**Background**

A small firm builds research drones to order for universities and survey teams. Some of these teams need pictures from above within seconds, from places with no room for a take-off. They have a launch tube that throws a craft upward. They need a camera quadcopter that is loaded folded, opens in the air and then flies normally. Cameras and radios may differ from one order to the next.

**Goals**

- Carry four small cameras, 30 g together, looking out to four sides at right angles. The pilot watches one picture at a time, live.
- Be open within 0.5 s of the release command.
- Give thrust of at least twice its own weight, to catch itself after the throw.
- Hover for at least 5 minutes, and work up to 200 m above the ground.
- Let one person fold and lock it by hand, with no tools and no power.
- Let the battery be changed in the field without tools.

**Constraints**

- The launch tube has a 126 mm bore and pushes on the tail. The craft sees up to 16 g.
- Folded length at most 280 mm; ready-to-fly mass at most 1.1 kg.
- It runs on 14.8 V lithium packs, which the teams already charge.
- The motor supply must be cut by hand from outside, even when the craft is folded and loaded, and without relying on software. A second, separate means must isolate the motors while someone works on the open craft.
- It is used outdoors. Water that gets in must run out again.
- About 20 a year, with no long run of identical craft.
- This is a premium product. Cost matters less than a reliable opening, but tooling that only a large series could repay is out.

**Design reasoning**

## What the tube and the throw ask for

A hull 120 mm across leaves 3 mm all round in the 126 mm bore. I reckon loads with a craft of 1,080 g:

- Launch: 1.08 kg × 9.81 × 16 = 170 N through the tail. The 206 g battery alone presses with 32 N.
- Hover: 10.6 N, or 2.6 N a rotor.
- Full thrust: 14 N a motor. At 93 mm from the hinge that is 1.3 N m.

## Where four rotors go in a 120 mm hull

From the arm's underside to the shaft's end, a motor with its propeller is 31 mm deep.

| Layout | Result |
|---|---|
| Arms swing level into the hull | From a hinge 44 mm out, a motor 93 mm away across the axis lies at radius 49. Its 28 mm bell reaches 63, outside the hull. |
| Arms fold down outside a slim body | 126 − 2 × 31 leaves at most 64 mm between opposite arms, and the motors and propellers lie bare against the tube during the throw. |
| **Arms fold down into the hull through windows** | Fits, but cuts the hull into four pillars. |

The fold must pass the vertical. At 90° the shaft's end would lie 44 + 25 = 69 mm out; at 99° it lies at 54 mm.

Rigid 140 mm propellers fail too. Set along the folded arm, one would reach about 20 mm below the tail. Three-blade folding propellers gather toward the hinge instead. Open, their tips clear the hull by 9 mm.

The battery could stand between the folded arms. But with the arms pushed to their 102° stop, the motor screws come within about 15 mm of the axis, and half the battery's width is 17.5 mm. So it lies in the nose, above a deck that carries the boards. Total height is 251 mm.

## An arm that opens itself

The beam is 14 × 5.5 mm aluminium with a 10 × 4 mm channel. At the channel's inner end, 14 N × 59 mm gives 31 MPa, against a yield of about 276. A carbon plate would need a separate metal root for hinge and latch; one milled piece has no such joint.

Each arm turns on a 3 mm hardened pin in a milled clevis. A torsion spring of 1.1 mm wire opens it. Its rate is 206,000 × 1.1⁴ / (64 × 11.1 × 8.91) = 48 N mm a radian. Wound 100° in the open arm and 199° in the folded one, it gives 0.083 and 0.165 N m. Fully wound, its bore is 9.34 mm, over an 8.4 mm arbor.

A rubber pad under the clevis roof stops the open arm and takes the thrust moment: 1,302 N mm / 7.3 mm = 178 N. The blow on opening is harder. I estimate 190 MPa in the arm, 0.7 of yield, still to be tested.

## Letting go of four arms at once

| Lock | Verdict |
|---|---|
| Cord burnt through | New cord for each launch, and no lock for the open arm |
| Servo ring with teeth under the arms | Stowing needs power, and the arms' load rubs on the ring |
| **A sprung hook for each arm, drawn back by one servo ring** | Clicks in by hand, one arm at a time |

The steel hook drops 1.5 mm in under a 15 mm sector on the folded arm, and behind it on the open arm, where it catches the rebound. A folded arm pulls with 0.165 N m / 14.25 mm = 12 N. This goes through the hook's pin into the latch frame, not into the servo. A finger on a hook's tail frees one open arm for stowing.

| Axis | Needs | Has |
|---|---|---|
| Rotor | 0.04 N m in hover (0.2 × 2.6 / 14) | motor 0.12 rated, 0.2 peak; two 4 × 9 × 4 bearings |
| Arm | about 0.05 N m against its weight | spring 0.08 open, 0.17 folded |
| Release ring | 0.10 to 0.15 N m, estimated | servo 0.15 rated, 0.37 peak |

## Thrust, current and two ways to cut it

The motors are 2207 class, 1,950 rpm/V, driving the propellers directly. All four at peak would draw 163 A, so the flight controller holds the current to 60 A. I estimate 28 N together at that limit. I put hover at about 11 A for a craft of 890 g. At 1,080 g it takes 11 A × (1,080 / 890)^1.5 = 14.7 A, and the logic 0.8 A more: 80% of 1.8 Ah / 15.5 A = 5.6 minutes. A 1.5 Ah pack is 34 g lighter, but would last only 4.9. A climb to 200 m takes at least 1.08 × 9.81 × 200 = 2.1 kJ of the pack's 96 kJ.

A latching button on the nose tip holds two MOSFETs on. Pressed, or with a broken lead, it cuts the motor supply without firmware. An XT60 shorting plug hangs in the lower hull, within reach of a window, and pulling it isolates the motors for work. An 80 A fuse protects the rail. The logic has its own fused supply ahead of both.

Under a closed nose I would expect the MOSFETs near 100 °C by the end of a pack at 60 A. So eight slots of 16 × 4 mm in the nose, together a little more open than the air ports in the deck, let the warm air out. They also let in more rain, so the boards under the nose are lacquered, all but the sockets and the barometer. A slotted cover, held by the fuse board's two screws, keeps fingers off the MOSFETs when the pack is changed.

## Eyes, ears and cables

A camera sits behind each pillar, its lens flush with the skin. A small board passes one of the four pictures to the transmitter. Two rod antennas hang behind one pillar, so the shell has to be plastic. The compass lies on the tail floor, away from the power leads.

Three 20 AWG leads run along each arm, pass under a cable tie and cross the hinge in a slack loop. Leads pass the deck in rubber grommets, except the servo's, which comes up beside its case.

## Pieces for twenty craft a year

| Pieces | Material | Process | What it asks of the shape |
|---|---|---|---|
| Hull, tail band, nose, camera carriers, antenna shelf | PETG | filament printing, the first three with sparse cores | a flat face to stand on; a sloped step under the tail's spigot |
| Arms, clevises | 6061-T6 | milling | rounded inner corners, open channels |
| Deck | 6061-T6, 3 mm | laser, then tapped | flat, all features through |
| Hinge pins | stainless 420 | turned, hardened, ground | plain shank, two clip grooves |
| Bushes, arbors, lens caps, button cap | acetal | turning | round |
| Arm springs | spring steel | coiling | straight legs |
| Hook springs | stainless 304 | coiling | closed ends |
| Stop pads, battery pad | rubber, foam | cut from sheet | flat |
| Hooks | stainless 304, 3 mm | laser, reamed | flat |
| Hook ring | acetal, 3 mm | laser | flat cam slots |
| Latch frame, battery tray, MOSFET cover | PA12 | powder printing | free of supports |
| Interface and fuse boards | FR4 | etched, placed | heavy copper for the motor rail |

Motors, propellers, servo, controllers, radios, cameras, switch, battery and connectors are bought. A new camera means a new printed carrier, not a new tool.

## Building and opening it

1. Glue the hull to the tail band.
2. Pass each pinned arm and clevis in through its window, raise it to the ledges and screw it to the hull.
3. Lacquer the boards, but not their sockets, solder pads or the barometer. Build latch and boards on the deck, lower it in and screw it to the clevises.
4. Solder the motor leads, lacquer the soldered joints, then fit the flight controller above.
5. Fit cameras, tray, battery and nose, then propellers and caps. The arming key goes in last.

For a new battery, the nose turns 24° and lifts off with no lead on it; two straps and a plug follow. Changing an arm is slower, because its three leads are soldered under the flight controller. I accept that to save twelve plugs.

## Check against the brief

| Target | Verdict |
|---|---|
| 126 mm bore | met: 120 mm hull; folded arms lie 1.8 mm or more inside it |
| Length 280 mm | met: 251 mm |
| Mass 1.1 kg | to be weighed: about 1,075 g reckoned, wired and with sparse cores |
| Four cameras, 30 g, one live picture | met: 4 × 7 = 28 g |
| Open in 0.5 s | to be tested: servo 55° / 600° a second = 0.09 s, arm about 0.12 s; the blades, flung out as the motors start, are not yet reckoned |
| Thrust twice the weight | to be tested: 28 / 10.6 = 2.6 estimated |
| Hover 5 minutes | to be tested: 5.6 estimated at 1,080 g |
| 200 m | to be tested: the energy suffices, the radio range is untried |
| Stowing by hand, battery without tools | met: a finger frees each hook and 0.17 N m / 93 mm = 1.8 N folds its arm; nose, straps and plug open by hand |
| 16 g launch | to be tested |
| 14.8 V packs | met: four cells, 4 × 3.7 = 14.8 V |
| Stop from outside, separate isolation | met: nose button and key |
| Water runs out | not shown: a 3 mm drain in each quarter of the floor, but the floor is level and surface tension can hold water over so small a hole. Pouring water in must show whether the drains have to be wider |
| Cost | not costed: quotes are still to be asked for. No piece needs a mould |

Weak spots:

- How far the slots in the nose cool the MOSFETs is untried, and the pack's temperature in a long powered wait is unknown. Before release a heat test, at 60 A and in a long wait in the tube, must show that the pack and the MOSFETs stay within their makers' limits.
- Drawn back, the hooks clear their sectors by about 0.95 mm, while loose screw holes can shift things by about 0.6 mm. So the deck, with the latch frame already on it, must be lined up on the clevises until all four hooks clear, and only then screwed tight to them.
- With high friction the release takes all of the servo's rated 0.15 N m. Only its peak torque is then in reserve. The torque has to be measured with all four arms latched; if it passes the rating, a stronger servo must go in.
- The windows let rain reach the cameras and motors. The boards on the deck lie above the window tops, but the slots in the nose let rain in on them, and the lacquer leaves their sockets and the barometer bare. The compass lies below, on the wet tail floor, with only lacquer to protect it. A spray test has to settle which of these need a seal or a hood.
- With solid prints the craft would weigh about 1,120 g wired, which is too much. So hull, tail band and nose are printed with sparse cores and may weigh 210 g together, instead of 255 g. With 830 g of other pieces and about 35 g of wiring that makes 1,075 g. The 11 A behind the hover time is an estimate, so a hover must be timed. Sparse cores weaken the pillars, so the 16 g test has to be made with these prints and the 1.8 Ah pack.

design.py (build123d, millimetres) builds the pieces and their assembly, and ends with product, the parts list, where each made piece names the folder of its shop programs. Its other words: bodies: what moves as one, the first standing still; joins: how the copies of a body hold; joints: a tree, each at 0 in the pose drawn; stops: copies that meet at the end of a range; followers: pushed along until they touch; springs: their two ends; cables: drawn only; order: each copy with the way it comes from, and how far; show: about six seconds of the product at work; yearly: how many are made in a year; spec: the ratings, loads, sizes and flows of such a product; drives: what moves each axis; tools: tool points with their payload; balances: it walks, flies, swims or balances. Part 1 of 3:

FILE: design.py
"""Tube-launched camera quadcopter with four folding arms and folding propellers."""
from functools import cache
from math import asin, cos, degrees, hypot, radians, sin, sqrt, tan

from build123d import *


# ---- Shell. Heights count from the tail rim; the pillars lie on X and Y, the arms between them.
HULL_R, WALL = 60, 3
TAIL_H, TAPER_Z, SEAM_Z, SEAM_R = 20, 50, 163.5, 57.4
WINDOW_W, WINDOW_Z, SHOULDER_Z, SLOT_W, SLOT_TOP = 58, 57, 104, 18, 150
NOSE_OUT = [(SEAM_R, SEAM_Z), (54.2, 186), (47.8, 202.5), (39.4, 216), (28.2, 229.5), (16, 239.5), (7.5, 244.5)]
NOSE_IN = [(53.4, 180), (51.9, 186), (45.8, 201.5), (37.6, 214.6), (26.6, 227.9), (14.5, 237.7), (6.6, 243.2)]  # it ends 0.6 round the button, where warm air leaves
TIP_Z = NOSE_OUT[-1][1]
NOSE_VENTS, NOSE_VENT_L, NOSE_VENT_W, NOSE_VENT_Z = 8, 16, 4, 196  # together a little more open than the deck's air ports
FIT, SLIDE, CORNER_R = 0.2, 0.3, 1.7  # play of printed faces that are pushed together, and that slide; milled inside corners
LIP_R, LIP_T, LIP_H = 54.3, 2, 7  # bayonet lip under the nose
LUG_ANGLE, LUG_H, NOSE_TURN, CATCH, CATCH_R = 18, 3, 24, 0.8, 2.5  # the nose unlocks at about 0.6 N m
FLOOR_T, SPIGOT_T, SPIGOT_Z = 1.6, 2, 26  # the launcher pushes on the floor
DRAIN_R, DRAIN_D = 50, 3  # rain that comes in at the windows leaves each quarter of the floor
TONGUE_W, TONGUE_Z = 22, 42
KEY_W, KEY_ANGLE = 4, 110  # clocks the tail band
LEAD_CLIPS, LEAD_CLIP_D, LEAD_CLIP_ANGLE = (55, 92), 2.8, 9  # hold the compass lead inside the right pillar
BUTTON_D, BUTTON_TOP, BUTTON_H, BUTTON_EDGE, BUTTON_TRAVEL = 12, 251, 6.7, 1.2, 1
SWITCH_D, SWITCH_Z, SWITCH_SEAT = 7, 237.5, 239.5  # the switch stands on the battery tray, so no lead ties the nose
STEM_D, STEM_L, SET_SCREW_Z = 4, 3.7, 2.5
CAP_PLAY, CAP_EDGE = 0.1, 0.4  # of the red caps

# ---- Arms and hinges. An arm's own origin is its hinge: x outward, y along the pin.
ARM_ANGLES = (45, 135, 225, 315)
HINGE_R, HINGE_Z = 44, 143
FOLD, OVERFOLD = 99, 102  # an arm is pushed to its stop, its hook clicks in, and it settles back; all then lies 1.8 or more inside HULL_R
ROTOR_R = 137
ARM_L = ROTOR_R - HINGE_R
ARM_W, ARM_TOP, KNUCKLE_R, PAD_D = 14, -0.5, 6, 27
ROOT_W, ROOT_L, FLARE_L = 16, 14, 25
FORK_W, FORK_GAP, FORK_L, ARM_CORNER = 20, 12, 7.2, 3.2
CHANNEL_X, CHANNEL_W, CHANNEL_DEPTH = (29, 77), 10, 4  # lightens the beam from above
TIE_X, SHAFT_HOLE_D, SPOT_D, SPOT_DEPTH = 43, 7, 6, 0.5
PIN_D, BUSH_D, FLANGE_D, FLANGE_T, RUN = 3, 5, 8, 0.5, 0.1
PIN_MOUTH, ARBOR_D, ARBOR_MOUTH, LEAD_IN = 3.6, 8.4, 5.2, 0.6  # the coil winds down clear of the arbor, whose mouth finds the pin
WIRE_D, COIL_BORE, COILS, COIL_PITCH, PRELOAD = 1.1, 10, 9, 1.17, 100  # 0.07 N m open, 0.15 N m folded
COIL_R = (COIL_BORE + WIRE_D) / 2
LEG_FIXED, LEG_MOVING, LEG_FIXED_AT, LEG_MOVING_AT = 10, 7, 83, 15  # lengths, and where they leave the coil
COIL_TURN = 360 * COILS + LEG_FIXED_AT - LEG_MOVING_AT
COIL_L = COIL_PITCH * COIL_TURN / 360
CLEVIS_W, CLEVIS_GAP, CLEVIS_BACK, CLEVIS_R = 33, 21.5, -7, 54.7
CLEVIS_LOW, CLEVIS_ROOF, CLEVIS_TOP = -4, 7, 10
CLEVIS_SCREW_Y, DECK_SCREW_X, SKIN_SCREW_Z, SKIN_SEAT = 13.5, 2, 0.7, 56
DECK_TAP, SKIN_TAP, PILOT_OVER = 5.8, 8.7, 0.7  # thread depths under the deck and under the hull screw's head
NOTCH_X, NOTCH_Y = 1, (4, 12)  # lets the sector through the roof
STOP_X, STOP_L, STOP_W, STOP_T = 7.3, 5, 20, 1  # 80 Shore A

# ---- Motors and propellers. Heights count from the motor's foot.
BELL_D, BELL_LOW, MOTOR_H, FOOT_H, MOTOR_PCD = 28, 3.5, 15, 3, 16  # standard 16 mm M3 motor mount
STATOR_D, STATOR_Z, STATOR_H, TEETH, MAGNETS = 22, 4.5, 7, 12, 14
MAGNET_R, MAGNET_T, TUBE_D = 11.3, 1.5, 10.6
BEARING, BEARING_Z = (4, 9, 4), (2.2, 8.6)  # 684ZZ
PROP_D, HUB_H, HUB_PLATE, BLADE_PIN_R, BLADE_PIN_D, EYE_R = 140, 5, 1.1, 9, 2.5, 3.2
NUT_H, SHAFT_OUT = 4, 1.6  # two threads stand out of the lock nut
BLADE_FOLD, FELT_D, FELT_T, FELT_SQUEEZE = 109, 5, 1, 0.2  # a felt washer in each eye holds the blade with about 3 N mm
# radius, chord, pitch angle, thickness, lead, rise
BLADE = [(10.6, 4.4, 0, 2.2, 0, 0), (14.5, 5.6, 8, 2.1, 0, 0), (20, 10.5, 23, 1.9, 0, 0.6), (27, 13.8, 26, 1.6, 0, 0.4), (37, 13, 20, 1.4, 0, 0),
         (48, 10.8, 15, 1.3, 0, -0.3), (58, 8.4, 13, 1.1, -0.3, -0.6), (66, 5.6, 12, 0.9, -0.9, -0.9), (PROP_D / 2, 2.4, 11, 0.7, -1.6, -1)]
HAND = (-1, 1, -1, 1)  # 1 turns anticlockwise, seen from above
HUB_ANGLES = (47, 10, 27, 63)
BLADE_SWING = ((0, 0, 0), (0, 0, 0), (-3, 4, -2), (3, -12, 8))

# ---- Cameras, one behind each pillar. Radii count from the hull's axis.
CAMERA_Z, CAMERA_HOLES, CAP_D, CAP_R, CAP_L = 123.5, 23, 13, 60.8, 6
CAP_DISH_D, CAP_DISH, CAP_FLOOR = 10, 0.4, 1.9
CORD_D, GLAND_D, GLAND_W, GLAND_Z, VENT_D, VENT_Z = 1, 11.75, 1.3, -4.4, 1, -2.4  # an O-ring, squeezed 12%, grips the lens
NAIL_Z, NAIL_W, NAIL_DEPTH = -0.8, 0.8, 0.7  # a groove for two fingernails behind the cap's rim
CARRIER_R, CARRIER_W, CARRIER_T, SLEEVE_T, SLEEVE_L = 34.4, 29, 3.6, 1.6, 15
CAMERA_W, CAMERA_L, CAMERA_BACK_D, CAMERA_BACK_T, LENS_D, CAMERA_SCREW_X = 14, 14, 26, 1.5, 10, 9
SPACER_L, SPACER_D, CAMERA_SEAT = 16, 4, 56.6
PAD_R = CARRIER_R + CARRIER_T + SPACER_L
SCREWED = [(s * CAMERA_HOLES / 2, s * CAMERA_HOLES / 2) for s in (1, -1)]
ANTENNAS, SHELF_Z, SHELF_T, SMA_D = [(-48.8, -4.6), (-45.6, 4.8)], 108.5, 2, 6.35
ANTENNA_D, ANTENNA_END, COLLAR_Z = 5, 67.5, 98
ARMING_AT, ARMING_LEAN = (2.3, -22, 90), 14  # the arming socket hangs on its two leads, within reach of a window

# ---- Latch. A sprung hook drops in under an arm's sector when it is folded and behind the sector when it is open.
# The servo's ring only draws the four hooks back; a finger on a hook's tail does the same for one arm. Places are about the hinge.
SECTOR_R, BITE, TOOTH_W, TOOTH_AT, LATCH_PLAY, SECTOR_GAP = 15, 1.5, 3.2, 200, 0.4, 0.6
HOOK_L, HOOK_T, HOOK_R, HOOK_PIN_D, HOOK_PIN_L = 12, 3, 3, 2.5, 10  # from tooth to pivot, thickness, boss, pin
HOOK_Y, HOOK_BORE = (FORK_GAP + FORK_W) / 4, HOOK_PIN_D + 0.05
TAIL_X, TAIL_W, TAIL_END = -25, 3, -26.5
HOOK_LIFT, HOOK_MOST = 13, 14.5  # by the ring and by hand; the tooth is clear after 7.8 degrees
HOOK_WIRE, HOOK_COIL_D, HOOK_COILS, HOOK_FREE, HOOK_FITTED = 0.35, 4, 8, 15, 8  # 2.4 N
RING_TOP, RING_T, RING_R, RING_HUB_R, RELEASE, DWELL, SLOT_END = 128.5, 3, 24, 10.5, 55, 4, 1
FRAME_T, FRAME_R, FRAME_LOW, CHEEK_T, BLOCK_X, SHELF_UNDER = 4.2, 18.5, -3.5, 2.8, (-30, -13.5), 2.5

# ---- Servo, deck and what stands on it
HORN_D, HORN_T, HORN_PCD = 19, 2.5, 14
SERVO_L, SERVO_W, SERVO_H, SERVO_SHAFT, SERVO_EARS, SERVO_ANGLE = 23, 12, 22, 6, 28, 19
SERVO_X, EAR_T, SERVO_TOP = SERVO_L / 2 - SERVO_SHAFT, 2, 6.5
EAR_Z = HINGE_Z + FRAME_LOW
HORN_TOP = EAR_Z - RING_TOP  # it hangs shaft down; SERVO_TOP and HORN_TOP count from its ears
DECK_Z, DECK_T, DECK_R = HINGE_Z + CLEVIS_TOP, 3, 51.5
DECK_TOP = DECK_Z + DECK_T
SECTOR_PORT_L, WIRE_PORT = 8.8, (32.5, -1.5)
AIR_PORTS = [((0, 36.5), 22, 8), ((-2, -42), 16, 10), ((37, 12), 9, 9), ((38, -11), 8, 8)]  # middle, length, width
GROMMET, GROMMET_LIP = (4.5, 6.4, 8.5), 1.5  # bore, hole, outside
PORTS = {"signal": (-6.5, 23.2), "antennas": (-24.5, -8), "compass": (29, 2)}
STACK, PCB_T, BASE_NUT_H = 30.5, 1.6, 1.5  # standard 30.5 mm flight stack
DAMPER_D, DAMPER_NECK, DAMPER_LIP = 6, 4, 2  # silicone grommets: no metal touches either board
DAMPER_H = PCB_T + 2 * DAMPER_LIP
ESC_Z = DECK_TOP + BASE_NUT_H + DAMPER_LIP
FC_Z = ESC_Z + DAMPER_H
BOARD_L, BOARD_W, BOARD_Y, BOARD_LIFT = 40, 22, 36.5, 2.5
BOARD_Z = DECK_TOP + BOARD_LIFT
BOARD_HOLES = [(-9.5, -7.5), (9.5, -7.5), (0, 7.5)]
SOCKETS = {"J1": (-0.5, -7.4), "J2": (15, 7.4), "J3": (7.3, 7.4), "J4": (-7.3, 7.4), "J5": (-15, 7.4), "J6": (-16.4, 0), "J7": (-16, -7.4)}
FUSE_BOARD_Y, FUSE_BOARD_W, WING_X, WING_Y = -26, 39, -34, -38.5  # the fuse board's places count from the hull's axis
FUSE_BOARD_HOLES, FUSE_SOCKETS = [(-13, -46.7), (13, -46.7)], {"logic": (-21.8, -29.9), "stop": (-29.5, -32)}
COVER_X, COVER_Y, COVER_H, COVER_T, COVER_FOOT = (-1, 18.5), (-44, -32.5), 5.4, 1.2, (31, 5)  # keeps fingers off the MOSFETs and the fuse
POWER_X, LEAD_Y, LEAD_HOLE = 4.5, -29.3, 3
KEY_PADS = [(14, LEAD_Y), (POWER_X, LEAD_Y)]  # to the arming key and back, each straight down through its grommet
LEAD_PADS = [*KEY_PADS, (-POWER_X, LEAD_Y)]  # the last two feed the speed controller
POST_L, TRAY_T, TRAY_L, TRAY_W, FOAM_T = 18, 2, 76, 46, 1
TIP_POCKET_D, TIP_POCKET = 4, 0.8  # blind, over the stack screws: in a hard landing the tray stays between their tips and the battery
TRAY_Z = DECK_TOP + POST_L
BATTERY = (70, 35, 35)
BATTERY_Z = TRAY_Z + TRAY_T + FOAM_T
HOOP_W, HOOP_T, STRAP_X, STRAP_W, STRAP_T = 22, 2, 23, 10, 1
HOOP_TOP = BATTERY_Z + BATTERY[2] + 1 + HOOP_T
TOWER_W, TOWER_FOOT, TOWER_HALF, SATELLITE_Y = 16.4, -16, 6, 17.5
XT60 = (16, 8, 8)  # standard XT60: across the pins, thickness, length of a half outside its mate
XT60_PITCH, XT60_PIN, XT60_HOLE, XT60_AT = 7.2, 4.2, 4.5, (-10, -39)
VTX_W, VTX_HOLES, VTX_X = 20, 16, -39  # standard 16 mm M2 mount
THERMAL_PADS = [(VTX_X, 0), (12.5, -39.1)]  # the deck cools the transmitter, and the fuse board's MOSFETs and fuse
CAPACITOR_AT, CAPACITOR_H, RECEIVER_X, TAPE_T = (-12.8, -30.3), 12, 40, 1
COMPASS_AT = (30, 14)  # on the tail floor, 80 mm from the nearest power lead

CLEAR = {2: 2.4, 2.5: 2.9, 3: 3.4}  # clearance holes
UP = (Align.CENTER, Align.CENTER, Align.MIN)
DOWN = (Align.CENTER, Align.CENTER, Align.MAX)


def polar(r, angle):
    return r * cos(radians(angle)), r * sin(radians(angle))


def turned(x, y, angle):
    c, s = polar(1, angle)
    return x * c - y * s, x * s + y * c


def by_tooth(u, v, fold=0):
    """(x, z) of a point u from the hinge toward the hook's tooth and v across, toward its pivot; with fold, where it lies on the arm when that is open."""
    return turned(u, -v, TOOTH_AT + fold)


def hull_r(z):
    """The skin draws in gently from TAPER_Z to the nose seam."""
    return HULL_R - (HULL_R - SEAM_R) * (max(z - TAPER_Z, 0) / (SEAM_Z - TAPER_Z)) ** 2


DECK_SCREWS = [turned(HINGE_R + DECK_SCREW_X, s * CLEVIS_SCREW_Y, a) for a in ARM_ANGLES for s in (1, -1)]
POSTS = [(x, y) for x, y in DECK_SCREWS if abs(x) > abs(y)]
STACK_HOLES = [(i * STACK / 2, j * STACK / 2) for i in (1, -1) for j in (1, -1)]
BOARD_SCREWS = [*[(x, BOARD_Y + y) for x, y in BOARD_HOLES], *FUSE_BOARD_HOLES,
                *[(VTX_X + i * VTX_HOLES / 2, j * VTX_HOLES / 2) for i in (1, -1) for j in (1, -1)]]
CABLE_PORTS = [*[turned(*WIRE_PORT, a) for a in ARM_ANGLES], *PORTS.values(), *KEY_PADS]
XT60_PINS = [(XT60_AT[0] + s * XT60_PITCH / 2, XT60_AT[1]) for s in (1, -1)]  # plus, minus
MOTOR_HOLES = [polar(MOTOR_PCD / 2, 45 + 90 * k) for k in range(4)]
HORN_HOLES = [polar(HORN_PCD / 2, 90 * k) for k in range(4)]
EAR_HOLES = [(SERVO_X + s * SERVO_EARS / 2, 0) for s in (1, -1)]
PIVOT = by_tooth(SECTOR_R - BITE / 2, HOOK_L)
HOOK_BACK = PIVOT[0] - HOOK_R
OPEN_FLANK = -TOOTH_W / 2 - LATCH_PLAY
FOLD_STOP_X = CLEVIS_TOP / tan(radians(TOOTH_AT - OVERFOLD)) + OPEN_FLANK / sin(radians(TOOTH_AT - OVERFOLD))  # where that flank meets the deck


# ======== Shell ========
def sector(r0, r1, z0, z1, start, angle):
    with BuildPart() as p:
        with BuildSketch(Plane.XZ.rotated((0, 0, start))):
            Polygon((r0, z0), (r1, z0), (r1, z1), (r0, z1), align=None)
        revolve(axis=Axis.Z, revolution_arc=angle)
    return p.part


def window_cut():
    """A keyhole for the folded arm and propeller, and the seats of the clevis screws."""
    half, neck = WINDOW_W / 2, SLOT_W / 2
    neck_z = SHOULDER_Z + half - neck
    with BuildPart() as p:
        with BuildSketch(Plane.YZ.offset(40)):
            with BuildLine():
                Polyline((half, WINDOW_Z), (half, SHOULDER_Z), (neck, neck_z), (neck, SLOT_TOP), (-neck, SLOT_TOP), (-neck, neck_z), (-half, SHOULDER_Z), (-half, WINDOW_Z))
                ThreePointArc((-half, WINDOW_Z), (0, WINDOW_Z - half), (half, WINDOW_Z))
            make_face()
        extrude(amount=25)
        for start, d in ((48, CLEAR[2.5]), (SKIN_SEAT, 5.2)):
            with BuildSketch(Plane.YZ.offset(start)):
                with Locations(*[(s * CLEVIS_SCREW_Y, HINGE_Z + SKIN_SCREW_Z) for s in (1, -1)]):
                    Circle(d / 2)
            extrude(amount=12)
    return p.part


def clevis_seats():
    """A clevis slides up between two ribs until it meets the ledges; the hull screws clamp through the seats"""
    low, top, side = HINGE_Z + CLEVIS_LOW, HINGE_Z + CLEVIS_TOP, CLEVIS_W / 2 + FIT
    back, ledge = CLEVIS_R + 1.5, LIP_R - LIP_T
    with BuildPart() as p:
        with BuildSketch(Plane.XZ.rotated((0, 0, 11.5))):
            Polygon((CLEVIS_R, low), (back, low - 2), (back, top + 2), (ledge, top + 2), (ledge, top), (CLEVIS_R, top), align=None)
        revolve(axis=Axis.Z, revolution_arc=7)
        with BuildSketch(Plane.YZ.offset(sqrt(ledge ** 2 - side ** 2) + FIT)):
            Polygon((side, top + 2), (side, low), (side + 1, low - 2), (side + 2, low - 2), (side + 2, top + 2), align=None)
        extrude(amount=3.7, dir=(1, 0, 0))
        mirror(about=Plane.XZ)
    return p.part


def lead_clip_at(z):
    return polar(hull_r(z) - WALL - LEAD_CLIP_D / 2 - FIT, LEAD_CLIP_ANGLE)


def camera_pads():
    with BuildPart() as p:
        with BuildSketch(Plane.YZ.offset(PAD_R)):
            with Locations((0, CAMERA_Z)), GridLocations(CAMERA_HOLES, CAMERA_HOLES, 2, 2):
                Circle(3)
        extrude(amount=2)
    return p.part


def camera_cut():
    with BuildPart() as p:
        with BuildSketch(Plane.YZ.offset(50)):
            with Locations((0, CAMERA_Z)):
                Circle(CAP_D / 2 + 0.3)
                with GridLocations(CAMERA_HOLES, CAMERA_HOLES, 2, 2):
                    Circle(CLEAR[2] / 2)
        extrude(amount=12)
        with BuildSketch(Plane.YZ.offset(CAMERA_SEAT)):
            with Locations((0, CAMERA_Z)), Locations(*SCREWED):
                Circle(2.2)
        extrude(amount=5)
    return p.part


def bayonet_cut():
    """The nose's lug drops in and turns under a hook. The hook's root holds it down; its free end springs over it and has a round catch."""
    r0, r1, top = LIP_R - LIP_T - 1, LIP_R + 1, SEAM_Z + LIP_H + 1
    with BuildPart() as p:
        add(sector(r0, r1, SEAM_Z, top, NOSE_TURN - LUG_ANGLE / 2 - 0.5, LUG_ANGLE + 1))
        add(sector(r0, r1, SEAM_Z, SEAM_Z + LUG_H + SLIDE, -LUG_ANGLE / 2 - 0.3, LUG_ANGLE + NOSE_TURN))
        with BuildSketch(Plane.YZ.rotated((0, 0, LUG_ANGLE / 2 + 2))):
            with Locations((0, SEAM_Z + LUG_H - CATCH + CATCH_R)):
                Circle(CATCH_R)
        extrude(amount=HULL_R, mode=Mode.SUBTRACT)
    return p.part


def make_hull():
    mid, under, lip_in = (TAPER_Z + SEAM_Z) / 2, SEAM_Z - 4.5, LIP_R - LIP_T
    with BuildPart() as p:
        with BuildSketch(Plane.XZ):
            with BuildLine():
                Polyline((HULL_R - WALL, TAPER_Z), (HULL_R - WALL, TAIL_H), (HULL_R - 0.3, TAIL_H), (HULL_R, TAIL_H + 0.3), (HULL_R, TAPER_Z))
                ThreePointArc((HULL_R, TAPER_Z), (hull_r(mid), mid), (SEAM_R, SEAM_Z - 0.3))
                Polyline((SEAM_R, SEAM_Z - 0.3), (SEAM_R - 0.3, SEAM_Z), (LIP_R, SEAM_Z), (LIP_R, SEAM_Z + LIP_H - 0.6), (LIP_R - 0.6, SEAM_Z + LIP_H),
                         (lip_in, SEAM_Z + LIP_H), (lip_in, SEAM_Z - 1.5), (hull_r(under) - WALL, under))
                ThreePointArc((hull_r(under) - WALL, under), (hull_r(mid) - WALL, mid), (HULL_R - WALL, TAPER_Z))
            make_face()
        revolve(axis=Axis.Z)
        pads, lens, bayonet, seats, window = camera_pads(), camera_cut(), bayonet_cut(), clevis_seats(), window_cut()
        with PolarLocations(0, 4):
            add(pads)
            add(lens, mode=Mode.SUBTRACT)
            add(bayonet, mode=Mode.SUBTRACT)
        with PolarLocations(0, 4, ARM_ANGLES[0]):
            add(seats)
            add(window, mode=Mode.SUBTRACT)
        with Locations(Rot(0, 0, KEY_ANGLE) * Pos(HULL_R - WALL, 0, TAIL_H)):
            Box(3, KEY_W, SPIGOT_Z - TAIL_H, align=UP)
        for z in LEAD_CLIPS:
            with BuildSketch(Plane.XY.offset(z)), Locations(lead_clip_at(z)):
                Circle(LEAD_CLIP_D / 2 + 1.2)
                Circle(LEAD_CLIP_D / 2, mode=Mode.SUBTRACT)
                Rectangle(LEAD_CLIP_D + 1, 1, align=(Align.MAX, Align.CENTER), mode=Mode.SUBTRACT)
            extrude(amount=2, both=True)
    return p.part


def nose_vent():
    with BuildPart() as p:
        with BuildSketch(Plane.YZ.offset(40)):
            with Locations((0, NOSE_VENT_Z)):
                SlotOverall(NOSE_VENT_L, NOSE_VENT_W, rotation=90)
        extrude(amount=20)
    return p.part


def make_nose():
    bore = LIP_R + SLIDE
    with BuildPart() as p:
        with BuildSketch(Plane.XZ):
            with BuildLine():
                Spline(*NOSE_OUT)
                Polyline(NOSE_OUT[-1], (NOSE_IN[-1][0], TIP_Z), NOSE_IN[-1])
                Spline(*NOSE_IN)
                Polyline(NOSE_IN[0], (bore, SEAM_Z + LIP_H + 0.3), (bore, SEAM_Z), NOSE_OUT[0])
            make_face()
        revolve(axis=Axis.Z)
        lug = sector(LIP_R - LIP_T + FIT, bore + 1, SEAM_Z, SEAM_Z + LUG_H, -LUG_ANGLE / 2, LUG_ANGLE)
        with PolarLocations(0, 4):
            add(lug)
        vent = nose_vent()
        with PolarLocations(0, NOSE_VENTS, 180 / NOSE_VENTS):
            add(vent, mode=Mode.SUBTRACT)
    return p.part


def make_tail_band():
    bore = HULL_R - WALL
    out, inside = bore - FIT, bore - FIT - SPIGOT_T
    with BuildPart() as p:
        with BuildSketch(Plane.XZ):
            Polygon((0, 0), (HULL_R - 0.4, 0), (HULL_R, 0.4), (HULL_R, TAIL_H - 0.3), (HULL_R - 0.3, TAIL_H), (out, TAIL_H), (out, TONGUE_Z - 0.6), (out - 0.6, TONGUE_Z),
                    (inside, TONGUE_Z), (inside, TAIL_H - 2), (bore, TAIL_H - 5), (bore, FLOOR_T + 2), (bore - 2, FLOOR_T), (0, FLOOR_T), align=None)
        revolve(axis=Axis.Z)
        with BuildSketch(Plane.XY.offset(SPIGOT_Z)):  # four tongues stand on inside the pillars
            with GridLocations(HULL_R + TONGUE_W, HULL_R + TONGUE_W, 2, 2):
                Rectangle(HULL_R, HULL_R)
        extrude(amount=TONGUE_Z, mode=Mode.SUBTRACT)
        with Locations(Rot(0, 0, KEY_ANGLE) * Pos(bore, 0, TAIL_H)):
            Box(6, KEY_W + 2 * FIT, TAIL_H, align=UP, mode=Mode.SUBTRACT)
        with PolarLocations(0, 2, angular_range=180):  # ribs lead the launch push to the pillars
            Box(2 * bore + 1, 2, 8, align=UP)
        with PolarLocations(DRAIN_R, 4, ARM_ANGLES[0]):
            Hole(DRAIN_D / 2)
    return p.part


def make_button_cap():
    with BuildPart() as p:
        Cylinder(BUTTON_D / 2, BUTTON_H, align=UP)
        fillet(p.edges().sort_by(Axis.Z)[-1], BUTTON_EDGE)
        Cylinder((STEM_D + CAP_PLAY) / 2, STEM_L, align=UP, mode=Mode.SUBTRACT)  # the switch's stem bottoms here
        with Locations(Location((0, BUTTON_D / 2, SET_SCREW_Z), (-90, 0, 0))):  # M2 set screw at the back
            Hole(1, BUTTON_D / 2)
    return p.part


# ======== Arm and hinge ========
def leg(at, length):
    """Root and tip (x, z) of a spring leg that leaves the coil at that angle."""
    root = Vector(polar(COIL_R, at))
    return root, root + Vector(polar(length, at - 90))


def arm_side():
    low, far = -KNUCKLE_R, ARM_L + PAD_D
    with BuildSketch() as s:
        Polygon((0, low), (far, low), (far, ARM_TOP), (FLARE_L, ARM_TOP), (ROOT_L, KNUCKLE_R), (0, KNUCKLE_R), align=None)
        Circle(KNUCKLE_R)
        fillet(s.vertices().sort_by_distance((FLARE_L, ARM_TOP))[0], 6)
    return s.sketch


def sector_side():  # the side view with the latch sector
    with BuildSketch() as s:
        Polygon(by_tooth(3, OPEN_FLANK), by_tooth(2 * SECTOR_R, OPEN_FLANK), by_tooth(2 * SECTOR_R, TOOTH_W / 2, FOLD), by_tooth(3, TOOTH_W / 2, FOLD), align=None)
        Circle(SECTOR_R, mode=Mode.INTERSECT)
        add(arm_side())
        fillet([s.vertices().sort_by_distance(corner)[0] for corner in (by_tooth(KNUCKLE_R, OPEN_FLANK), by_tooth(KNUCKLE_R, TOOTH_W / 2, FOLD))], ARM_CORNER)
    return s.sketch


def arm_plan():
    step, back = (FORK_W - ROOT_W) / 2, -SECTOR_R
    blend = FORK_L + sqrt(ARM_CORNER ** 2 - (ARM_CORNER - step) ** 2)
    side = [(back, FORK_W / 2), (FORK_L, FORK_W / 2), (blend, ROOT_W / 2), (ROOT_L + 3, ROOT_W / 2), (FLARE_L + 3, ARM_W / 2), (ARM_L, ARM_W / 2)]
    with BuildSketch() as s:
        Polygon(*[(x, -y) for x, y in side], *side[::-1], align=None)
        with Locations((blend, 0)), GridLocations(0, ROOT_W + 2 * ARM_CORNER, 1, 2):
            Circle(ARM_CORNER, mode=Mode.SUBTRACT)
        with Locations((ARM_L, 0)):
            Circle(PAD_D / 2)
        fillet([v for v in s.vertices() if ARM_L - PAD_D / 2 < v.X < ARM_L], 8)
        fillet([v for v in s.vertices() if abs(v.X - FLARE_L - 3) < 0.1], 20)
    return s.sketch


def channel_plan():
    with BuildSketch() as s:
        with Locations((sum(CHANNEL_X) / 2, 0)):
            SlotOverall(CHANNEL_X[1] - CHANNEL_X[0], CHANNEL_W)
    return s.sketch


FORK_END = leg(LEG_MOVING_AT, LEG_MOVING)[1].X + polar(WIRE_D / 2, LEG_MOVING_AT)[0]  # the spring's leg presses on this wall


def make_arm():
    with BuildPart() as p:
        extrude(Plane.XZ * arm_side(), PAD_D, both=True)
        extrude(Plane.XZ.offset(-FORK_GAP / 2) * sector_side(), (FORK_W - FORK_GAP) / 2, dir=(0, 1, 0))
        extrude(arm_plan(), 2 * SECTOR_R, both=True, mode=Mode.INTERSECT)
        with Locations((FORK_END, 0, 0)):
            Box(2 * SECTOR_R, FORK_GAP, 2 * SECTOR_R, align=(Align.MAX, Align.CENTER, Align.CENTER), mode=Mode.SUBTRACT)
        extrude(Pos(0, 0, ARM_TOP) * channel_plan(), CHANNEL_DEPTH, dir=(0, 0, -1), mode=Mode.SUBTRACT)
        for s in (1, -1):
            with Locations(Location((0, s * FORK_W / 2, 0), (-s * 90, 0, 0))):
                CounterSinkHole(BUSH_D / 2, BUSH_D / 2 + 0.3, FORK_W / 2, 90)
        with Locations((ARM_L, 0, ARM_TOP)):
            Hole(SHAFT_HOLE_D / 2)
        with Locations(*[Location((ARM_L + x, y, -KNUCKLE_R), (180, 0, 0)) for x, y in MOTOR_HOLES]):  # spot faces let the screws engage the whole motor foot
            CounterBoreHole(CLEAR[3] / 2, SPOT_D / 2, SPOT_DEPTH)
    return p.part


def clevis_plan():
    nose = sqrt(CLEVIS_R ** 2 - (CLEVIS_W / 2) ** 2) - HINGE_R
    with BuildSketch() as s:
        with BuildLine():
            Polyline((nose, CLEVIS_W / 2), (CLEVIS_BACK, CLEVIS_W / 2), (CLEVIS_BACK, -CLEVIS_W / 2), (nose, -CLEVIS_W / 2))
            ThreePointArc((nose, -CLEVIS_W / 2), (CLEVIS_R - HINGE_R, 0), (nose, CLEVIS_W / 2))
        make_face()
        fillet(s.vertices(), 1)
    return s.sketch


def make_clevis():
    with BuildPart() as p:
        extrude(clevis_plan().moved(Pos(0, 0, CLEVIS_LOW)), CLEVIS_TOP - CLEVIS_LOW, dir=(0, 0, 1))
        with Locations((0, 0, CLEVIS_ROOF)):
            Box(40, CLEVIS_GAP, 20, align=DOWN, mode=Mode.SUBTRACT)
        chamfer([e for e in p.edges().filter_by(Axis.X).group_by(Axis.Z)[0] if abs(e.center().Y) < CLEVIS_SCREW_Y], LEAD_IN)
        with BuildSketch(Plane.XY.offset(CLEVIS_ROOF - 1)):
            with Locations((NOTCH_X - 8, sum(NOTCH_Y) / 2)):
                RectangleRounded(16, NOTCH_Y[1] - NOTCH_Y[0], CORNER_R)
        extrude(amount=10, mode=Mode.SUBTRACT)
        with Locations(Location((0, -CLEVIS_W / 2, 0), (90, 0, 0))):
            CounterSinkHole(PIN_D / 2, PIN_MOUTH / 2, CLEVIS_W, 90)
        for y in (CLEVIS_SCREW_Y, -CLEVIS_SCREW_Y):  # M2.5 for the deck and for the hull
            with Locations((DECK_SCREW_X, y, CLEVIS_TOP)):
                Hole(1.25, DECK_TAP)
                Hole(1.025, DECK_TAP + PILOT_OVER)
            with Locations(Location((SKIN_SEAT - HINGE_R, y, SKIN_SCREW_Z), (0, 90, 0))):
                Hole(1.25, SKIN_TAP)
                Hole(1.025, SKIN_TAP + PILOT_OVER)
    return p.part


PIN_L, PIN_SHANK, PIN_CHAMFER, CLIP = CLEVIS_W + 5, PIN_D - 0.02, 0.4, (2.3, 6, 0.6)  # DIN 6799 clip: groove, outside, thickness
GROOVE_Z, GROOVE_W = CLEVIS_W / 2 + 0.1, CLIP[2] + 0.05


def make_hinge_pin():
    with BuildPart() as p:
        Cylinder(PIN_SHANK / 2, PIN_L)
        chamfer(p.edges().filter_by(GeomType.CIRCLE), PIN_CHAMFER)
        with BuildSketch(Plane.XZ):
            with Locations((CLIP[0] / 2 + 0.5, 0)), GridLocations(0, 2 * GROOVE_Z + GROOVE_W, 1, 2):
                Rectangle(1, GROOVE_W)
        revolve(axis=Axis.Z, mode=Mode.SUBTRACT)
    return p.part


BUSH_L, BUSH_BORE, BUSH_OUT = (FORK_W - FORK_GAP) / 2, PIN_D + RUN, BUSH_D + 0.07


def make_bush():  # the flange is the thrust washer, and the cheek behind it keeps the bush in
    with BuildPart() as p:
        Cylinder(BUSH_OUT / 2, BUSH_L, align=UP)
        chamfer(p.edges().sort_by(Axis.Z)[-1], 0.3)
        Cylinder(FLANGE_D / 2, FLANGE_T, align=DOWN)
        for mouth in (Pos(0, 0, BUSH_L), Pos(0, 0, -FLANGE_T) * Rot(180, 0, 0)):
            with Locations(mouth):
                CounterSinkHole(BUSH_BORE / 2, PIN_MOUTH / 2, BUSH_L, 90)
    return p.part


ARBOR_L, ARBOR_BORE = FORK_GAP - 0.4, PIN_D + 0.1


def make_spring_arbor():
    with BuildPart() as p:
        Cylinder(ARBOR_D / 2, ARBOR_L, align=UP)
        chamfer(p.edges().sort_by(Axis.Z)[-1], 0.4)
        with Locations((0, 0, ARBOR_L)):
            CounterSinkHole(ARBOR_BORE / 2, ARBOR_MOUTH / 2, ARBOR_L, 90)
    return p.part


def spring_tips():
    a, b = leg(LEG_FIXED_AT, -LEG_FIXED)[1], leg(LEG_MOVING_AT, LEG_MOVING)[1]
    return (a.X, -COIL_L / 2, a.Y), (b.X, COIL_L / 2, b.Y)


def make_arm_spring():
    fixed, moving = spring_tips()
    start = leg(LEG_FIXED_AT, 0)[0]
    plane = Plane((0, -COIL_L / 2, 0), x_dir=(start.X, 0, start.Y), z_dir=(0, 1, 0))
    coil = plane * Edge.make_helix(COIL_PITCH, COIL_L, COIL_R)
    with BuildPart() as p:
        with BuildSketch(Plane(coil @ 0, z_dir=coil % 0)):
            Circle(WIRE_D / 2)
        sweep(path=coil, is_frenet=True)
        ends = p.faces().filter_by(GeomType.PLANE).sort_by(Axis.Y)
        extrude(ends[0], LEG_FIXED, dir=Vector(fixed) - coil @ 0)
        extrude(ends[-1], LEG_MOVING, dir=Vector(moving) - coil @ 1)
    return p.part


def make_stop_pad():
    with BuildPart() as p:
        with BuildSketch():
            RectangleRounded(STOP_L, STOP_W, 1)
        extrude(amount=STOP_T)
    return p.part


# ======== Release and inner frame ========
def hook_side():
    """About the arm's hinge. The tooth's flanks lie square to the line to the pivot, so no load on them turns the hook.
    The throat follows the sector from the tooth to the boss, and takes the arm's rebound straight to the pin."""
    half, clear = TOOTH_W / 2, hypot(*PIVOT) - HOOK_R
    root, boss = by_tooth(sqrt(clear ** 2 - half ** 2), half), Vector(PIVOT).normalized() * clear

    def along_bar(x, v):
        return x, by_tooth(0, v)[1] + (x - by_tooth(0, v)[0]) * tan(radians(TOOTH_AT))

    bends = [along_bar(HOOK_BACK, half), along_bar(TAIL_X - TAIL_W, half), (TAIL_X - TAIL_W, TAIL_END), (TAIL_X, TAIL_END), along_bar(TAIL_X, -half)]
    with BuildSketch() as s:
        with BuildLine():
            Polyline((HOOK_BACK, PIVOT[1]), *bends, by_tooth(SECTOR_R - BITE, -half), by_tooth(SECTOR_R - BITE, half), root)
            RadiusArc(root, boss, clear)
            ThreePointArc(boss, (PIVOT[0], PIVOT[1] + HOOK_R), (HOOK_BACK, PIVOT[1]))
        make_face()
        fillet([s.vertices().sort_by_distance(corner)[0] for corner in bends], 1.2)
        fillet(s.vertices().sort_by_distance(root)[0], 0.5)
    return s.sketch


def make_hook():
    with BuildPart() as p:
        extrude(hook_side(), HOOK_T)
        with Locations(PIVOT):
            Hole(HOOK_BORE / 2)
    return p.part


def make_hook_spring():
    return tube(HOOK_COIL_D, HOOK_COIL_D - 2 * HOOK_WIRE, HOOK_FITTED)


def swung(x, z, lift):
    """Where an upright edge of the hook, drawn at x, crosses the height z once the hook is lifted."""
    return PIVOT[0] + (x - PIVOT[0]) / cos(radians(lift)) - (PIVOT[1] - z) * tan(radians(lift))


def cam_slot():
    """Along and across an arm. The outer wall draws the tail's corner in as the ring turns anticlockwise."""
    side, top = HOOK_Y + HOOK_T / 2, RING_TOP - HINGE_Z
    rest, drawn = (hypot(HINGE_R + swung(TAIL_X, top, lift), side) for lift in (0, HOOK_LIFT))
    inmost = HINGE_R + swung(TAIL_X - TAIL_W, top - RING_T, HOOK_MOST) - SLIDE

    def bearing(r, across):
        return degrees(asin(across / r))

    start, end = bearing(rest, side) - DWELL, bearing(drawn, side) - RELEASE
    first = polar(rest, bearing(rest, side + SLOT_END))
    last, hub_end = (polar(r, bearing(r, side - HOOK_T - SLOT_END) - RELEASE) for r in (drawn, RING_HUB_R))
    hub_start = (inmost, sqrt(RING_HUB_R ** 2 - inmost ** 2))
    with BuildSketch() as s:
        with BuildLine():
            RadiusArc(first, polar(rest, start), rest)
            ThreePointArc(polar(rest, start), polar((rest + drawn) / 2, (start + end) / 2), polar(drawn, end))
            RadiusArc(polar(drawn, end), last, drawn)
            Line(last, hub_end)
            RadiusArc(hub_end, hub_start, -RING_HUB_R)
            Polyline(hub_start, (inmost, side + SLOT_END), first)
        make_face()
    return s.sketch


def make_hook_ring():
    slot = cam_slot()
    with BuildPart() as p:
        with BuildSketch():
            Circle(RING_R)
            with PolarLocations(0, 4, ARM_ANGLES[0]):
                add(slot, mode=Mode.SUBTRACT)
            Circle(3, mode=Mode.SUBTRACT)
            with Locations(*HORN_HOLES):
                Circle(CLEAR[2] / 2, mode=Mode.SUBTRACT)
        extrude(amount=RING_T)
    return p.part


HOOK_SLOT = HOOK_T + 2 * FIT
BLOCK_W, PIN_SEAT = HOOK_SLOT + 2 * CHEEK_T, HOOK_PIN_D - 0.05
FRAME_HINGES = [Rot(0, 0, a) * Pos(HINGE_R, 0, -CLEVIS_TOP) for a in ARM_ANGLES]


def hook_block():
    """About the arm's hinge: the solid block for the hook's fork, cut back round the sector, with the seat of the hook's pin."""
    with BuildPart() as p:
        with BuildSketch(Plane.XZ.offset(-HOOK_Y)):
            with Locations((BLOCK_X[0], FRAME_LOW)):
                Rectangle(BLOCK_X[1] - BLOCK_X[0], CLEVIS_TOP - FRAME_LOW, align=(Align.MIN, Align.MIN))
            Circle(SECTOR_R + SECTOR_GAP, mode=Mode.SUBTRACT)
            with Locations(PIVOT):
                Circle(PIN_SEAT / 2, mode=Mode.SUBTRACT)
        extrude(amount=BLOCK_W / 2, both=True)
    return p.part


def hook_room():
    with BuildPart() as p:
        with Locations((swung(HOOK_BACK, FRAME_LOW, HOOK_MOST), HOOK_Y, 0)):
            Box(SECTOR_R, HOOK_SLOT, 2 * SECTOR_R, align=(Align.MIN, Align.CENTER, Align.CENTER))
        with BuildSketch(Plane.YZ.offset(HOOK_BACK - HOOK_FITTED)), Locations((HOOK_Y, 0)):
            Circle(HOOK_COIL_D / 2 + FIT)
        extrude(amount=2 * HOOK_FITTED)
    return p.part


def make_latch_frame():
    """Its top lies under the deck, and the four stack screws hold it there."""
    block, room, deep = hook_block(), hook_room(), CLEVIS_TOP - FRAME_LOW
    servo = Rot(0, 0, SERVO_ANGLE) * Pos(SERVO_X, 0, 0)
    with BuildPart() as p:
        with BuildSketch():
            Circle(FRAME_R)
            for x, y in STACK_HOLES:
                SlotCenterPoint((x / 2, y / 2), (x, y), 8)
        extrude(amount=-FRAME_T)
        with BuildSketch(), Locations(servo):
            RectangleRounded(SERVO_L + 3.2, SERVO_W + 3.2, 1.5)
            SlotCenterToCenter(SERVO_EARS, 7.6)
        extrude(amount=-deep)
        with Locations(*FRAME_HINGES):
            add(block)
            add(room, mode=Mode.SUBTRACT)
        with BuildSketch(), Locations(servo):
            Rectangle(SERVO_L + 2 * FIT, SERVO_W + 2 * FIT)
            SlotCenterToCenter(SERVO_EARS, CLEAR[2])
        extrude(amount=-deep, mode=Mode.SUBTRACT)
        with BuildSketch(), Locations(servo):  # the ear screws sit deep in the ends of a slot
            SlotCenterToCenter(SERVO_EARS, 4.6)
        extrude(amount=SHELF_UNDER - deep, mode=Mode.SUBTRACT)
        with Locations(*[Location((x, y, -deep), (180, 0, 0)) for x, y in STACK_HOLES]):
            CounterBoreHole(CLEAR[3] / 2, 3, deep - FRAME_T)
    return p.part


def deck_blank():
    with BuildPart() as p:
        with BuildSketch():
            Circle(DECK_R)
            with PolarLocations(0, 4, ARM_ANGLES[0]), Locations((HINGE_R + FOLD_STOP_X - SECTOR_PORT_L / 2, HOOK_Y)):  # the outer wall is the fold stop
                RectangleRounded(SECTOR_PORT_L, NOTCH_Y[1] - NOTCH_Y[0], CORNER_R, mode=Mode.SUBTRACT)
            with Locations(Rot(0, 0, SERVO_ANGLE) * Pos(SERVO_X - 1.5, 0, 0)):  # the servo's foot, and its lead at one end
                RectangleRounded(SERVO_L + 4, SERVO_W + 1, 1, mode=Mode.SUBTRACT)
            for middle, length, width in AIR_PORTS:
                with Locations(middle):
                    RectangleRounded(length, width, 3, mode=Mode.SUBTRACT)
            with Locations(*CABLE_PORTS):
                Circle(GROMMET[1] / 2, mode=Mode.SUBTRACT)
        extrude(amount=DECK_T)
    return p.part


def make_deck():
    with BuildPart() as p:
        add(deck_blank())
        for places, d in ((DECK_SCREWS, CLEAR[2.5]), (STACK_HOLES, CLEAR[3]), (BOARD_SCREWS, 2)):
            with Locations(*places):
                Hole(d / 2)
    return p.part


def make_battery_tray():
    inner, high, tower = BATTERY[1] + 1, HOOP_TOP - TRAY_Z, SWITCH_SEAT - TRAY_Z
    with BuildPart() as p:
        with BuildSketch():
            RectangleRounded(TRAY_L, TRAY_W, 3)
            for x, y in POSTS:
                SlotCenterPoint((0.9 * x, 0.9 * y), (x, y), 7)
            with Locations(*POSTS):
                Circle(CLEAR[2.5] / 2, mode=Mode.SUBTRACT)
            with GridLocations(2 * STRAP_X, BATTERY[1] + STRAP_T, 2, 2):
                Rectangle(STRAP_W + 1, STRAP_T + 1, mode=Mode.SUBTRACT)
        extrude(amount=TRAY_T)
        with Locations(*STACK_HOLES):
            Cylinder(TIP_POCKET_D / 2, TIP_POCKET, align=UP, mode=Mode.SUBTRACT)
        with BuildSketch(Plane.YZ):  # the hoop carries the stop switch and, beside it, the satellite receiver
            with Locations((0, (high + TRAY_T) / 2)):
                Rectangle(inner + 2 * HOOP_T, high - TRAY_T)
            with Locations((SATELLITE_Y, high - HOOP_T / 2)):
                Rectangle(18, HOOP_T)
            with Locations((0, (high + TRAY_T - HOOP_T) / 2)):
                Rectangle(inner, high - TRAY_T - HOOP_T, mode=Mode.SUBTRACT)
        extrude(amount=HOOP_W / 2, both=True)
        with BuildSketch(Plane.YZ):
            Polygon((TOWER_FOOT, high), (TOWER_HALF, high), (TOWER_HALF, tower), (-TOWER_HALF, tower), align=None)
        extrude(amount=TOWER_W / 2, both=True)
        with Locations((0, 0, high)):
            Box(TOWER_W - 2 * HOOP_T, inner, SWITCH_Z - HOOP_TOP, align=UP, mode=Mode.SUBTRACT)
        with Locations((0, 0, tower)):
            Hole(SWITCH_D / 2 + 0.15, SWITCH_SEAT - SWITCH_Z)
        with Locations((-BATTERY[0] / 2 - 1.2, 0, TRAY_T)):
            Box(2, 24, 6, align=UP)
    return p.part


def make_battery_pad():
    with BuildPart() as p:
        with BuildSketch():
            RectangleRounded(BATTERY[0] - 4, BATTERY[1] - 4, 3)
        extrude(amount=FOAM_T)
    return p.part


def make_interface_board():
    with BuildPart() as p:
        with BuildSketch():
            RectangleRounded(BOARD_L, BOARD_W, 1.5)
            with Locations(*BOARD_HOLES):
                Circle(1.1, mode=Mode.SUBTRACT)
        extrude(amount=PCB_T)
    return p.part


def make_fuse_board():
    half = FUSE_BOARD_W / 2
    with BuildPart() as p:
        with BuildSketch() as s:
            Polygon((half, FUSE_BOARD_Y), (WING_X, FUSE_BOARD_Y), (WING_X, WING_Y), (-half, WING_Y), (-half, -HULL_R), (half, -HULL_R), align=None)
            Circle(DECK_R, mode=Mode.INTERSECT)
            fillet([v for v in s.vertices() if abs(v.X) > 1], 1)
            for places, d in ((FUSE_BOARD_HOLES, 2.2), (XT60_PINS, XT60_HOLE), (LEAD_PADS, LEAD_HOLE)):
                with Locations(*places):
                    Circle(d / 2, mode=Mode.SUBTRACT)
        extrude(amount=PCB_T)
    return p.part


def make_mosfet_cover():
    """Its foot lies under the heads of the fuse board's two screws. The hood is slotted, and open toward the hull's axis, to let the heat out."""
    (x0, x1), (y0, y1), corner = COVER_X, COVER_Y, (Align.MIN, Align.MIN, Align.MIN)
    with BuildPart() as p:
        with Locations((0, y0, 0)):
            Box(*COVER_FOOT, COVER_T, align=(Align.CENTER, Align.MAX, Align.MIN))
        with Locations((x0, y0, 0)):
            Box(x1 - x0, y1 - y0, COVER_H, align=corner)
        with Locations((x0, y0 + COVER_T, 0)):
            Box(x1 - x0 - COVER_T, y1 - y0 - COVER_T, COVER_H - COVER_T, align=corner, mode=Mode.SUBTRACT)
        with Locations(((x0 + x1) / 2, (y0 + y1) / 2, COVER_H)), GridLocations(4, 0, 4, 1):
            Box(2, 7, 3 * COVER_T, mode=Mode.SUBTRACT)
        with Locations(*FUSE_BOARD_HOLES):
            Hole(CLEAR[2] / 2)
    return p.part


# ======== Camera mounts. Their own z is the line of sight, x is level ========
def make_camera_carrier():
    room = CAMERA_W + 2 * FIT
    with BuildPart() as p:
        with BuildSketch():
            RectangleRounded(CARRIER_W, CARRIER_W, 1)
            with GridLocations(CAMERA_HOLES, CAMERA_HOLES, 2, 2):
                Circle(CLEAR[2] / 2, mode=Mode.SUBTRACT)
        extrude(amount=CARRIER_T)
        Box(room + 2 * SLEEVE_T, room + 2 * SLEEVE_T, SLEEVE_L, align=UP)
        Box(room, room, SLEEVE_L, align=UP, mode=Mode.SUBTRACT)
        with Locations((0, 0, CAMERA_SCREW_X)):
            Cylinder(CLEAR[2] / 2, CARRIER_W, rotation=(0, 90, 0), mode=Mode.SUBTRACT)
    return p.part


def make_lens_cap():  # pulled off before the craft is loaded
    with BuildPart() as p:
        Cylinder(CAP_D / 2, CAP_L, align=DOWN)
        chamfer(p.edges().sort_by(Axis.Z)[-1], CAP_EDGE)
        Hole(CAP_DISH_D / 2, CAP_DISH)
        with BuildSketch(Plane.XY.offset(NAIL_Z)):
            Circle(CAP_D)
            Circle(CAP_D / 2 - NAIL_DEPTH, mode=Mode.SUBTRACT)
        extrude(amount=-NAIL_W, mode=Mode.SUBTRACT)
        with Locations((0, 0, -CAP_FLOOR)):
            Cylinder((LENS_D + CAP_PLAY) / 2, CAP_L, align=DOWN, mode=Mode.SUBTRACT)
        chamfer(p.edges().group_by(Axis.Z)[0].sort_by(SortBy.RADIUS)[0], CAP_EDGE)
        with Locations((0, 0, GLAND_Z)):
            Cylinder(GLAND_D / 2, GLAND_W, mode=Mode.SUBTRACT)
        with Locations(Location((0, CAP_D / 2, VENT_Z), (-90, 0, 0))):  # lets the air out as the cap goes on
            Hole(VENT_D / 2, CAP_D / 2)
    return p.part


def make_antenna_shelf():
    """It lies between the left camera's carrier and its pillar: one end is screwed to the free lower hole, the other has an eye round the spacer."""
    y, z = -CAMERA_HOLES / 2, CAMERA_Z - CAMERA_HOLES / 2 - SHELF_Z
    x = -PAD_R + SPACER_L / 2
    with BuildPart() as p:
        with Locations((x, -2.6, 0)):
            Box(SPACER_L - 0.6, 23.4, SHELF_T, align=UP)
        with Locations((x, y, 0)):
            Box(SPACER_L, 5.6, z + 2.6, align=UP)
        with Locations((x, y, z)):
            Cylinder(0.85, SPACER_L, rotation=(0, 90, 0), mode=Mode.SUBTRACT)
        with BuildSketch(Plane.YZ.offset(x + SPACER_L / 2 - 0.3)):
            with Locations((-y, z)):
                Circle(z)
                Rectangle(2 * z, z, align=(Align.CENTER, Align.MAX))
                Circle(SPACER_D / 2 + FIT, mode=Mode.SUBTRACT)
        extrude(amount=-3)
        with Locations(*ANTENNAS):
            Hole(SMA_D / 2 + 0.1)
    return p.part


# ======== Bought: motor ========
def make_motor_base():
    with BuildPart() as p:
        with BuildSketch():
            Circle(6.5)
            with PolarLocations(MOTOR_PCD / 4, 4, 45):
                SlotCenterToCenter(MOTOR_PCD / 2, 6.4)
            with Locations((-8, 0)):  # lead-out
                Rectangle(10, 6)
        extrude(amount=FOOT_H)
        Cylinder(TUBE_D / 2, BEARING_Z[1] + BEARING[2], align=UP)
        Hole(3.6)
        for z, length in ((0, BEARING_Z[0] + BEARING[2]), (BEARING_Z[1], BEARING[2])):
            with Locations((0, 0, z)):
                Cylinder(BEARING[1] / 2, length, align=UP, mode=Mode.SUBTRACT)
        with Locations(*MOTOR_HOLES):
            Hole(1.5)
    return p.part

def make_motor_stator():
    with BuildPart() as p:
        with BuildSketch(Plane.XY.offset(STATOR_Z)):
            Circle(STATOR_D / 2)
            Circle(STATOR_D / 2 - 0.8, mode=Mode.SUBTRACT)
            with PolarLocations(STATOR_D / 2, TEETH, 180 / TEETH):
                Rectangle(3, 1.2, mode=Mode.SUBTRACT)
            with PolarLocations(8.3, TEETH):
                Rectangle(4.4, 1.6)
            Circle(6.5)
            Circle(TUBE_D / 2, mode=Mode.SUBTRACT)
        extrude(amount=STATOR_H)
    return p.part


def make_motor_winding():  # twelve coils and the links between them
    with BuildPart() as coil:
        with BuildSketch(Plane.YZ.offset(6.7)):
            with Locations((0, STATOR_Z + STATOR_H / 2)):
                RectangleRounded(3.4, STATOR_H + 2.2, 1.2)
                Rectangle(1.6, STATOR_H, mode=Mode.SUBTRACT)
        extrude(amount=3.2)
    with BuildPart() as p:
        with BuildSketch(Plane.XY.offset(STATOR_Z - 1)):
            Circle(7.4)
            Circle(6.2, mode=Mode.SUBTRACT)
        extrude(amount=0.8)
        with PolarLocations(0, TEETH):
            add(coil.part)
    return p.part


def make_motor_bearing():
    with BuildPart() as p:
        Cylinder(BEARING[1] / 2, BEARING[2], align=UP)
        Hole(BEARING[0] / 2 + 0.01)
    return p.part


def make_motor_bell():
    r, bore, top = BELL_D / 2, MAGNET_R + MAGNET_T, STATOR_Z + STATOR_H
    with BuildPart() as p:
        with BuildSketch(Plane.XZ):
            with BuildLine():
                Polyline((2, MOTOR_H), (2, 13.2), (10.2, 13.2), (bore, top), (bore, BELL_LOW), (r - 0.6, BELL_LOW))
                Spline((r - 0.6, BELL_LOW), (r, 7.5), (r - 0.55, top), (10.6, 14.2))
                Polyline((10.6, 14.2), (5.5, MOTOR_H), (2, MOTOR_H))
            make_face()
        revolve(axis=Axis.Z)
        vent = sector(5.8, 11.6, 12.2, MOTOR_H + 1, -21, 42)
        with PolarLocations(0, 6):
            add(vent, mode=Mode.SUBTRACT)
    return p.part


def make_motor_magnets():
    with BuildPart() as p:
        with BuildSketch(Plane.XY.offset(STATOR_Z)):
            Circle(MAGNET_R + MAGNET_T)
            Circle(MAGNET_R, mode=Mode.SUBTRACT)
            with PolarLocations(MAGNET_R, MAGNETS):
                Rectangle(2.2, 0.9, mode=Mode.SUBTRACT)
        extrude(amount=STATOR_H)
    return p.part


SHAFT_TOP = MOTOR_H + HUB_H + NUT_H + SHAFT_OUT


def make_motor_shaft():
    r, over = BEARING[0] / 2, BEARING_Z[1] + BEARING[2] + 0.05
    with BuildPart() as p:
        with BuildSketch(Plane.XZ):  # retaining screw below, M5 propeller thread above
            Polygon((0, 0.6), (2.8, 0.6), (2.8, BEARING_Z[0] - 0.05), (r, BEARING_Z[0] - 0.05), (r, over), (2.8, over), (2.8, 13.2), (r, 13.2), (r, MOTOR_H),
                    (2.5, MOTOR_H), (2.5, SHAFT_TOP - 0.4), (2.1, SHAFT_TOP), (0, SHAFT_TOP), align=None)
        revolve(axis=Axis.Z)
    return p.part


# ======== Bought: folding propeller ========
def make_propeller_hub():
    with BuildPart() as p:
        with BuildSketch():
            Circle(5)
            with PolarLocations(BLADE_PIN_R / 2, 3):
                SlotCenterToCenter(BLADE_PIN_R, 2 * EYE_R)
            with PolarLocations(BLADE_PIN_R, 3):
                Circle(BLADE_PIN_D / 2, mode=Mode.SUBTRACT)
        extrude(amount=HUB_H)
        with BuildSketch(Plane.XY.offset(HUB_PLATE)):
            Circle(15)
            Circle(4.6, mode=Mode.SUBTRACT)
        extrude(amount=HUB_H - 2 * HUB_PLATE, mode=Mode.SUBTRACT)
        Hole(2.55)
    return p.part


def make_blade_pin():
    with BuildPart() as p:
        Cylinder(BLADE_PIN_D / 2, HUB_H, align=UP)
    return p.part


EYE_H = HUB_H - 2 * HUB_PLATE - 0.1
FELT_Z = HUB_H - HUB_PLATE - FELT_T


def blade_section(hand, r, chord, pitch, thick, lead, rise):
    """A cambered section: an arched back over a flatter face."""
    sides = ([(0.5, 0), (0.38, 0.42), (0.1, 0.62), (-0.25, 0.45), (-0.5, 0)], [(-0.5, 0), (-0.25, -0.28), (0.1, -0.38), (0.38, -0.3), (0.5, 0)])
    sides = [[turned(u * chord, v * thick, pitch) for u, v in side] for side in sides]
    return Face(Wire([Edge.make_spline([Vector(r - BLADE_PIN_R, hand * (y + lead), z + rise) for y, z in side], parameters=list(range(5))) for side in sides]))


def blade_shape(hand):
    """Its own origin is the pin; the leading edge is the high one."""
    sections = [blade_section(hand, *row) for row in BLADE]
    with BuildPart() as p:
        loft(sections)
        Cylinder(EYE_R, EYE_H)
        Hole(BLADE_PIN_D / 2 + 0.03)
        with Locations((0, 0, FELT_Z + FELT_SQUEEZE - HUB_PLATE - EYE_H / 2)):
            Cylinder(FELT_D / 2 + 0.1, FELT_T, align=UP, mode=Mode.SUBTRACT)
    return p.part


def make_blade_ccw():
    return blade_shape(1)


def make_blade_cw():
    return blade_shape(-1)


# ======== Bought: electrics ========
def make_servo_case():
    with BuildPart() as p:
        with Locations((SERVO_X, 0, SERVO_TOP - 1.5)):
            Box(SERVO_L, SERVO_W, SERVO_H - 1.5, align=DOWN)
        Cylinder(SERVO_W / 2 - 0.2, SERVO_TOP, align=UP)
        with Locations((SERVO_X, 0, 0)):
            Box(SERVO_EARS + 4.5, SERVO_W - 1, EAR_T, align=UP)
        with Locations(*EAR_HOLES):
            Hole(1.1)
        Cylinder(2.52, 10, align=UP, mode=Mode.SUBTRACT)
    return p.part


def make_servo_horn():
    with BuildPart() as p:
        Cylinder(HORN_D / 2, HORN_T, align=DOWN)
        Cylinder(4, HORN_TOP - SERVO_TOP - 0.05, align=DOWN)
        Cylinder(2.5, HORN_TOP - 0.05, align=DOWN)
        Cylinder(2.9, 1.5, align=UP)
        with Locations(*HORN_HOLES):
            Hole(1)
    return p.part


def stack_board(size, parts):
    """A bought board for the 30.5 mm stack; parts are (x, y, length, width, height), below if negative, and a tab of the board if 0."""
    with BuildPart() as p:
        with BuildSketch():
            RectangleRounded(*size, 3)
            with Locations(*STACK_HOLES):
                Circle(DAMPER_NECK / 2, mode=Mode.SUBTRACT)
        extrude(amount=PCB_T)
        for x, y, length, width, height in parts:
            with Locations((x, y, PCB_T if height > 0 else 0)):
                Box(length, width, abs(height) or PCB_T, align=UP if height >= 0 else DOWN)
    return p.part


PHASE_X, PHASE_Y, POWER_Y = 18, (2.6, 6.2, 9.8), -22.3


def make_speed_controller():
    fets = [(x, y, 3.3, 3.3, h) for x in (-12, -7.5, 7.5, 12) for y in (-8, 0, 8) for h in (1, -1)]
    pads = [(i * PHASE_X, j * y, 3, 2.4, 0.4) for i in (1, -1) for j in (1, -1) for y in PHASE_Y]
    power = [(0, POWER_Y, 16, 6, 0), *[(s * POWER_X, POWER_Y, 6, 5, 0.5) for s in (1, -1)]]
    return stack_board((40, 42), fets + pads + power + [(0, 0, 7, 14, 1), (6.5, 18, 10, 4.3, 2.9)])


def make_flight_controller():
    return stack_board((37, 37), [(0, 0, 10, 10, 1.4), (-5, -10, 3, 3, 0.9), (9, -6, 5, 6, 1.6), (-15, 0, 7, 9, 3.2), (0, 16, 8, 4.3, 2.9), (-4, 16, 10, 4.3, -2.9),
                                  (16, 7.5, 4.3, 6, 2.9), (16, 0, 4.3, 6, 2.9), (16, -7.5, 4.3, 6, 2.9), (-7, -16, 5, 4.3, 2.9)])


def module(length, width, can, height):
    """A small bought board with a can or patch and a socket."""
    with BuildPart() as p:
        Box(length, width, 1.2, align=UP)
        with Locations((0, -1.5, 0)):
            Box(*can, height, align=UP)
        with Locations((0, width / 2 - 1.5, 0)):
            Box(6, 3, 3.8, align=UP)
    return p.part
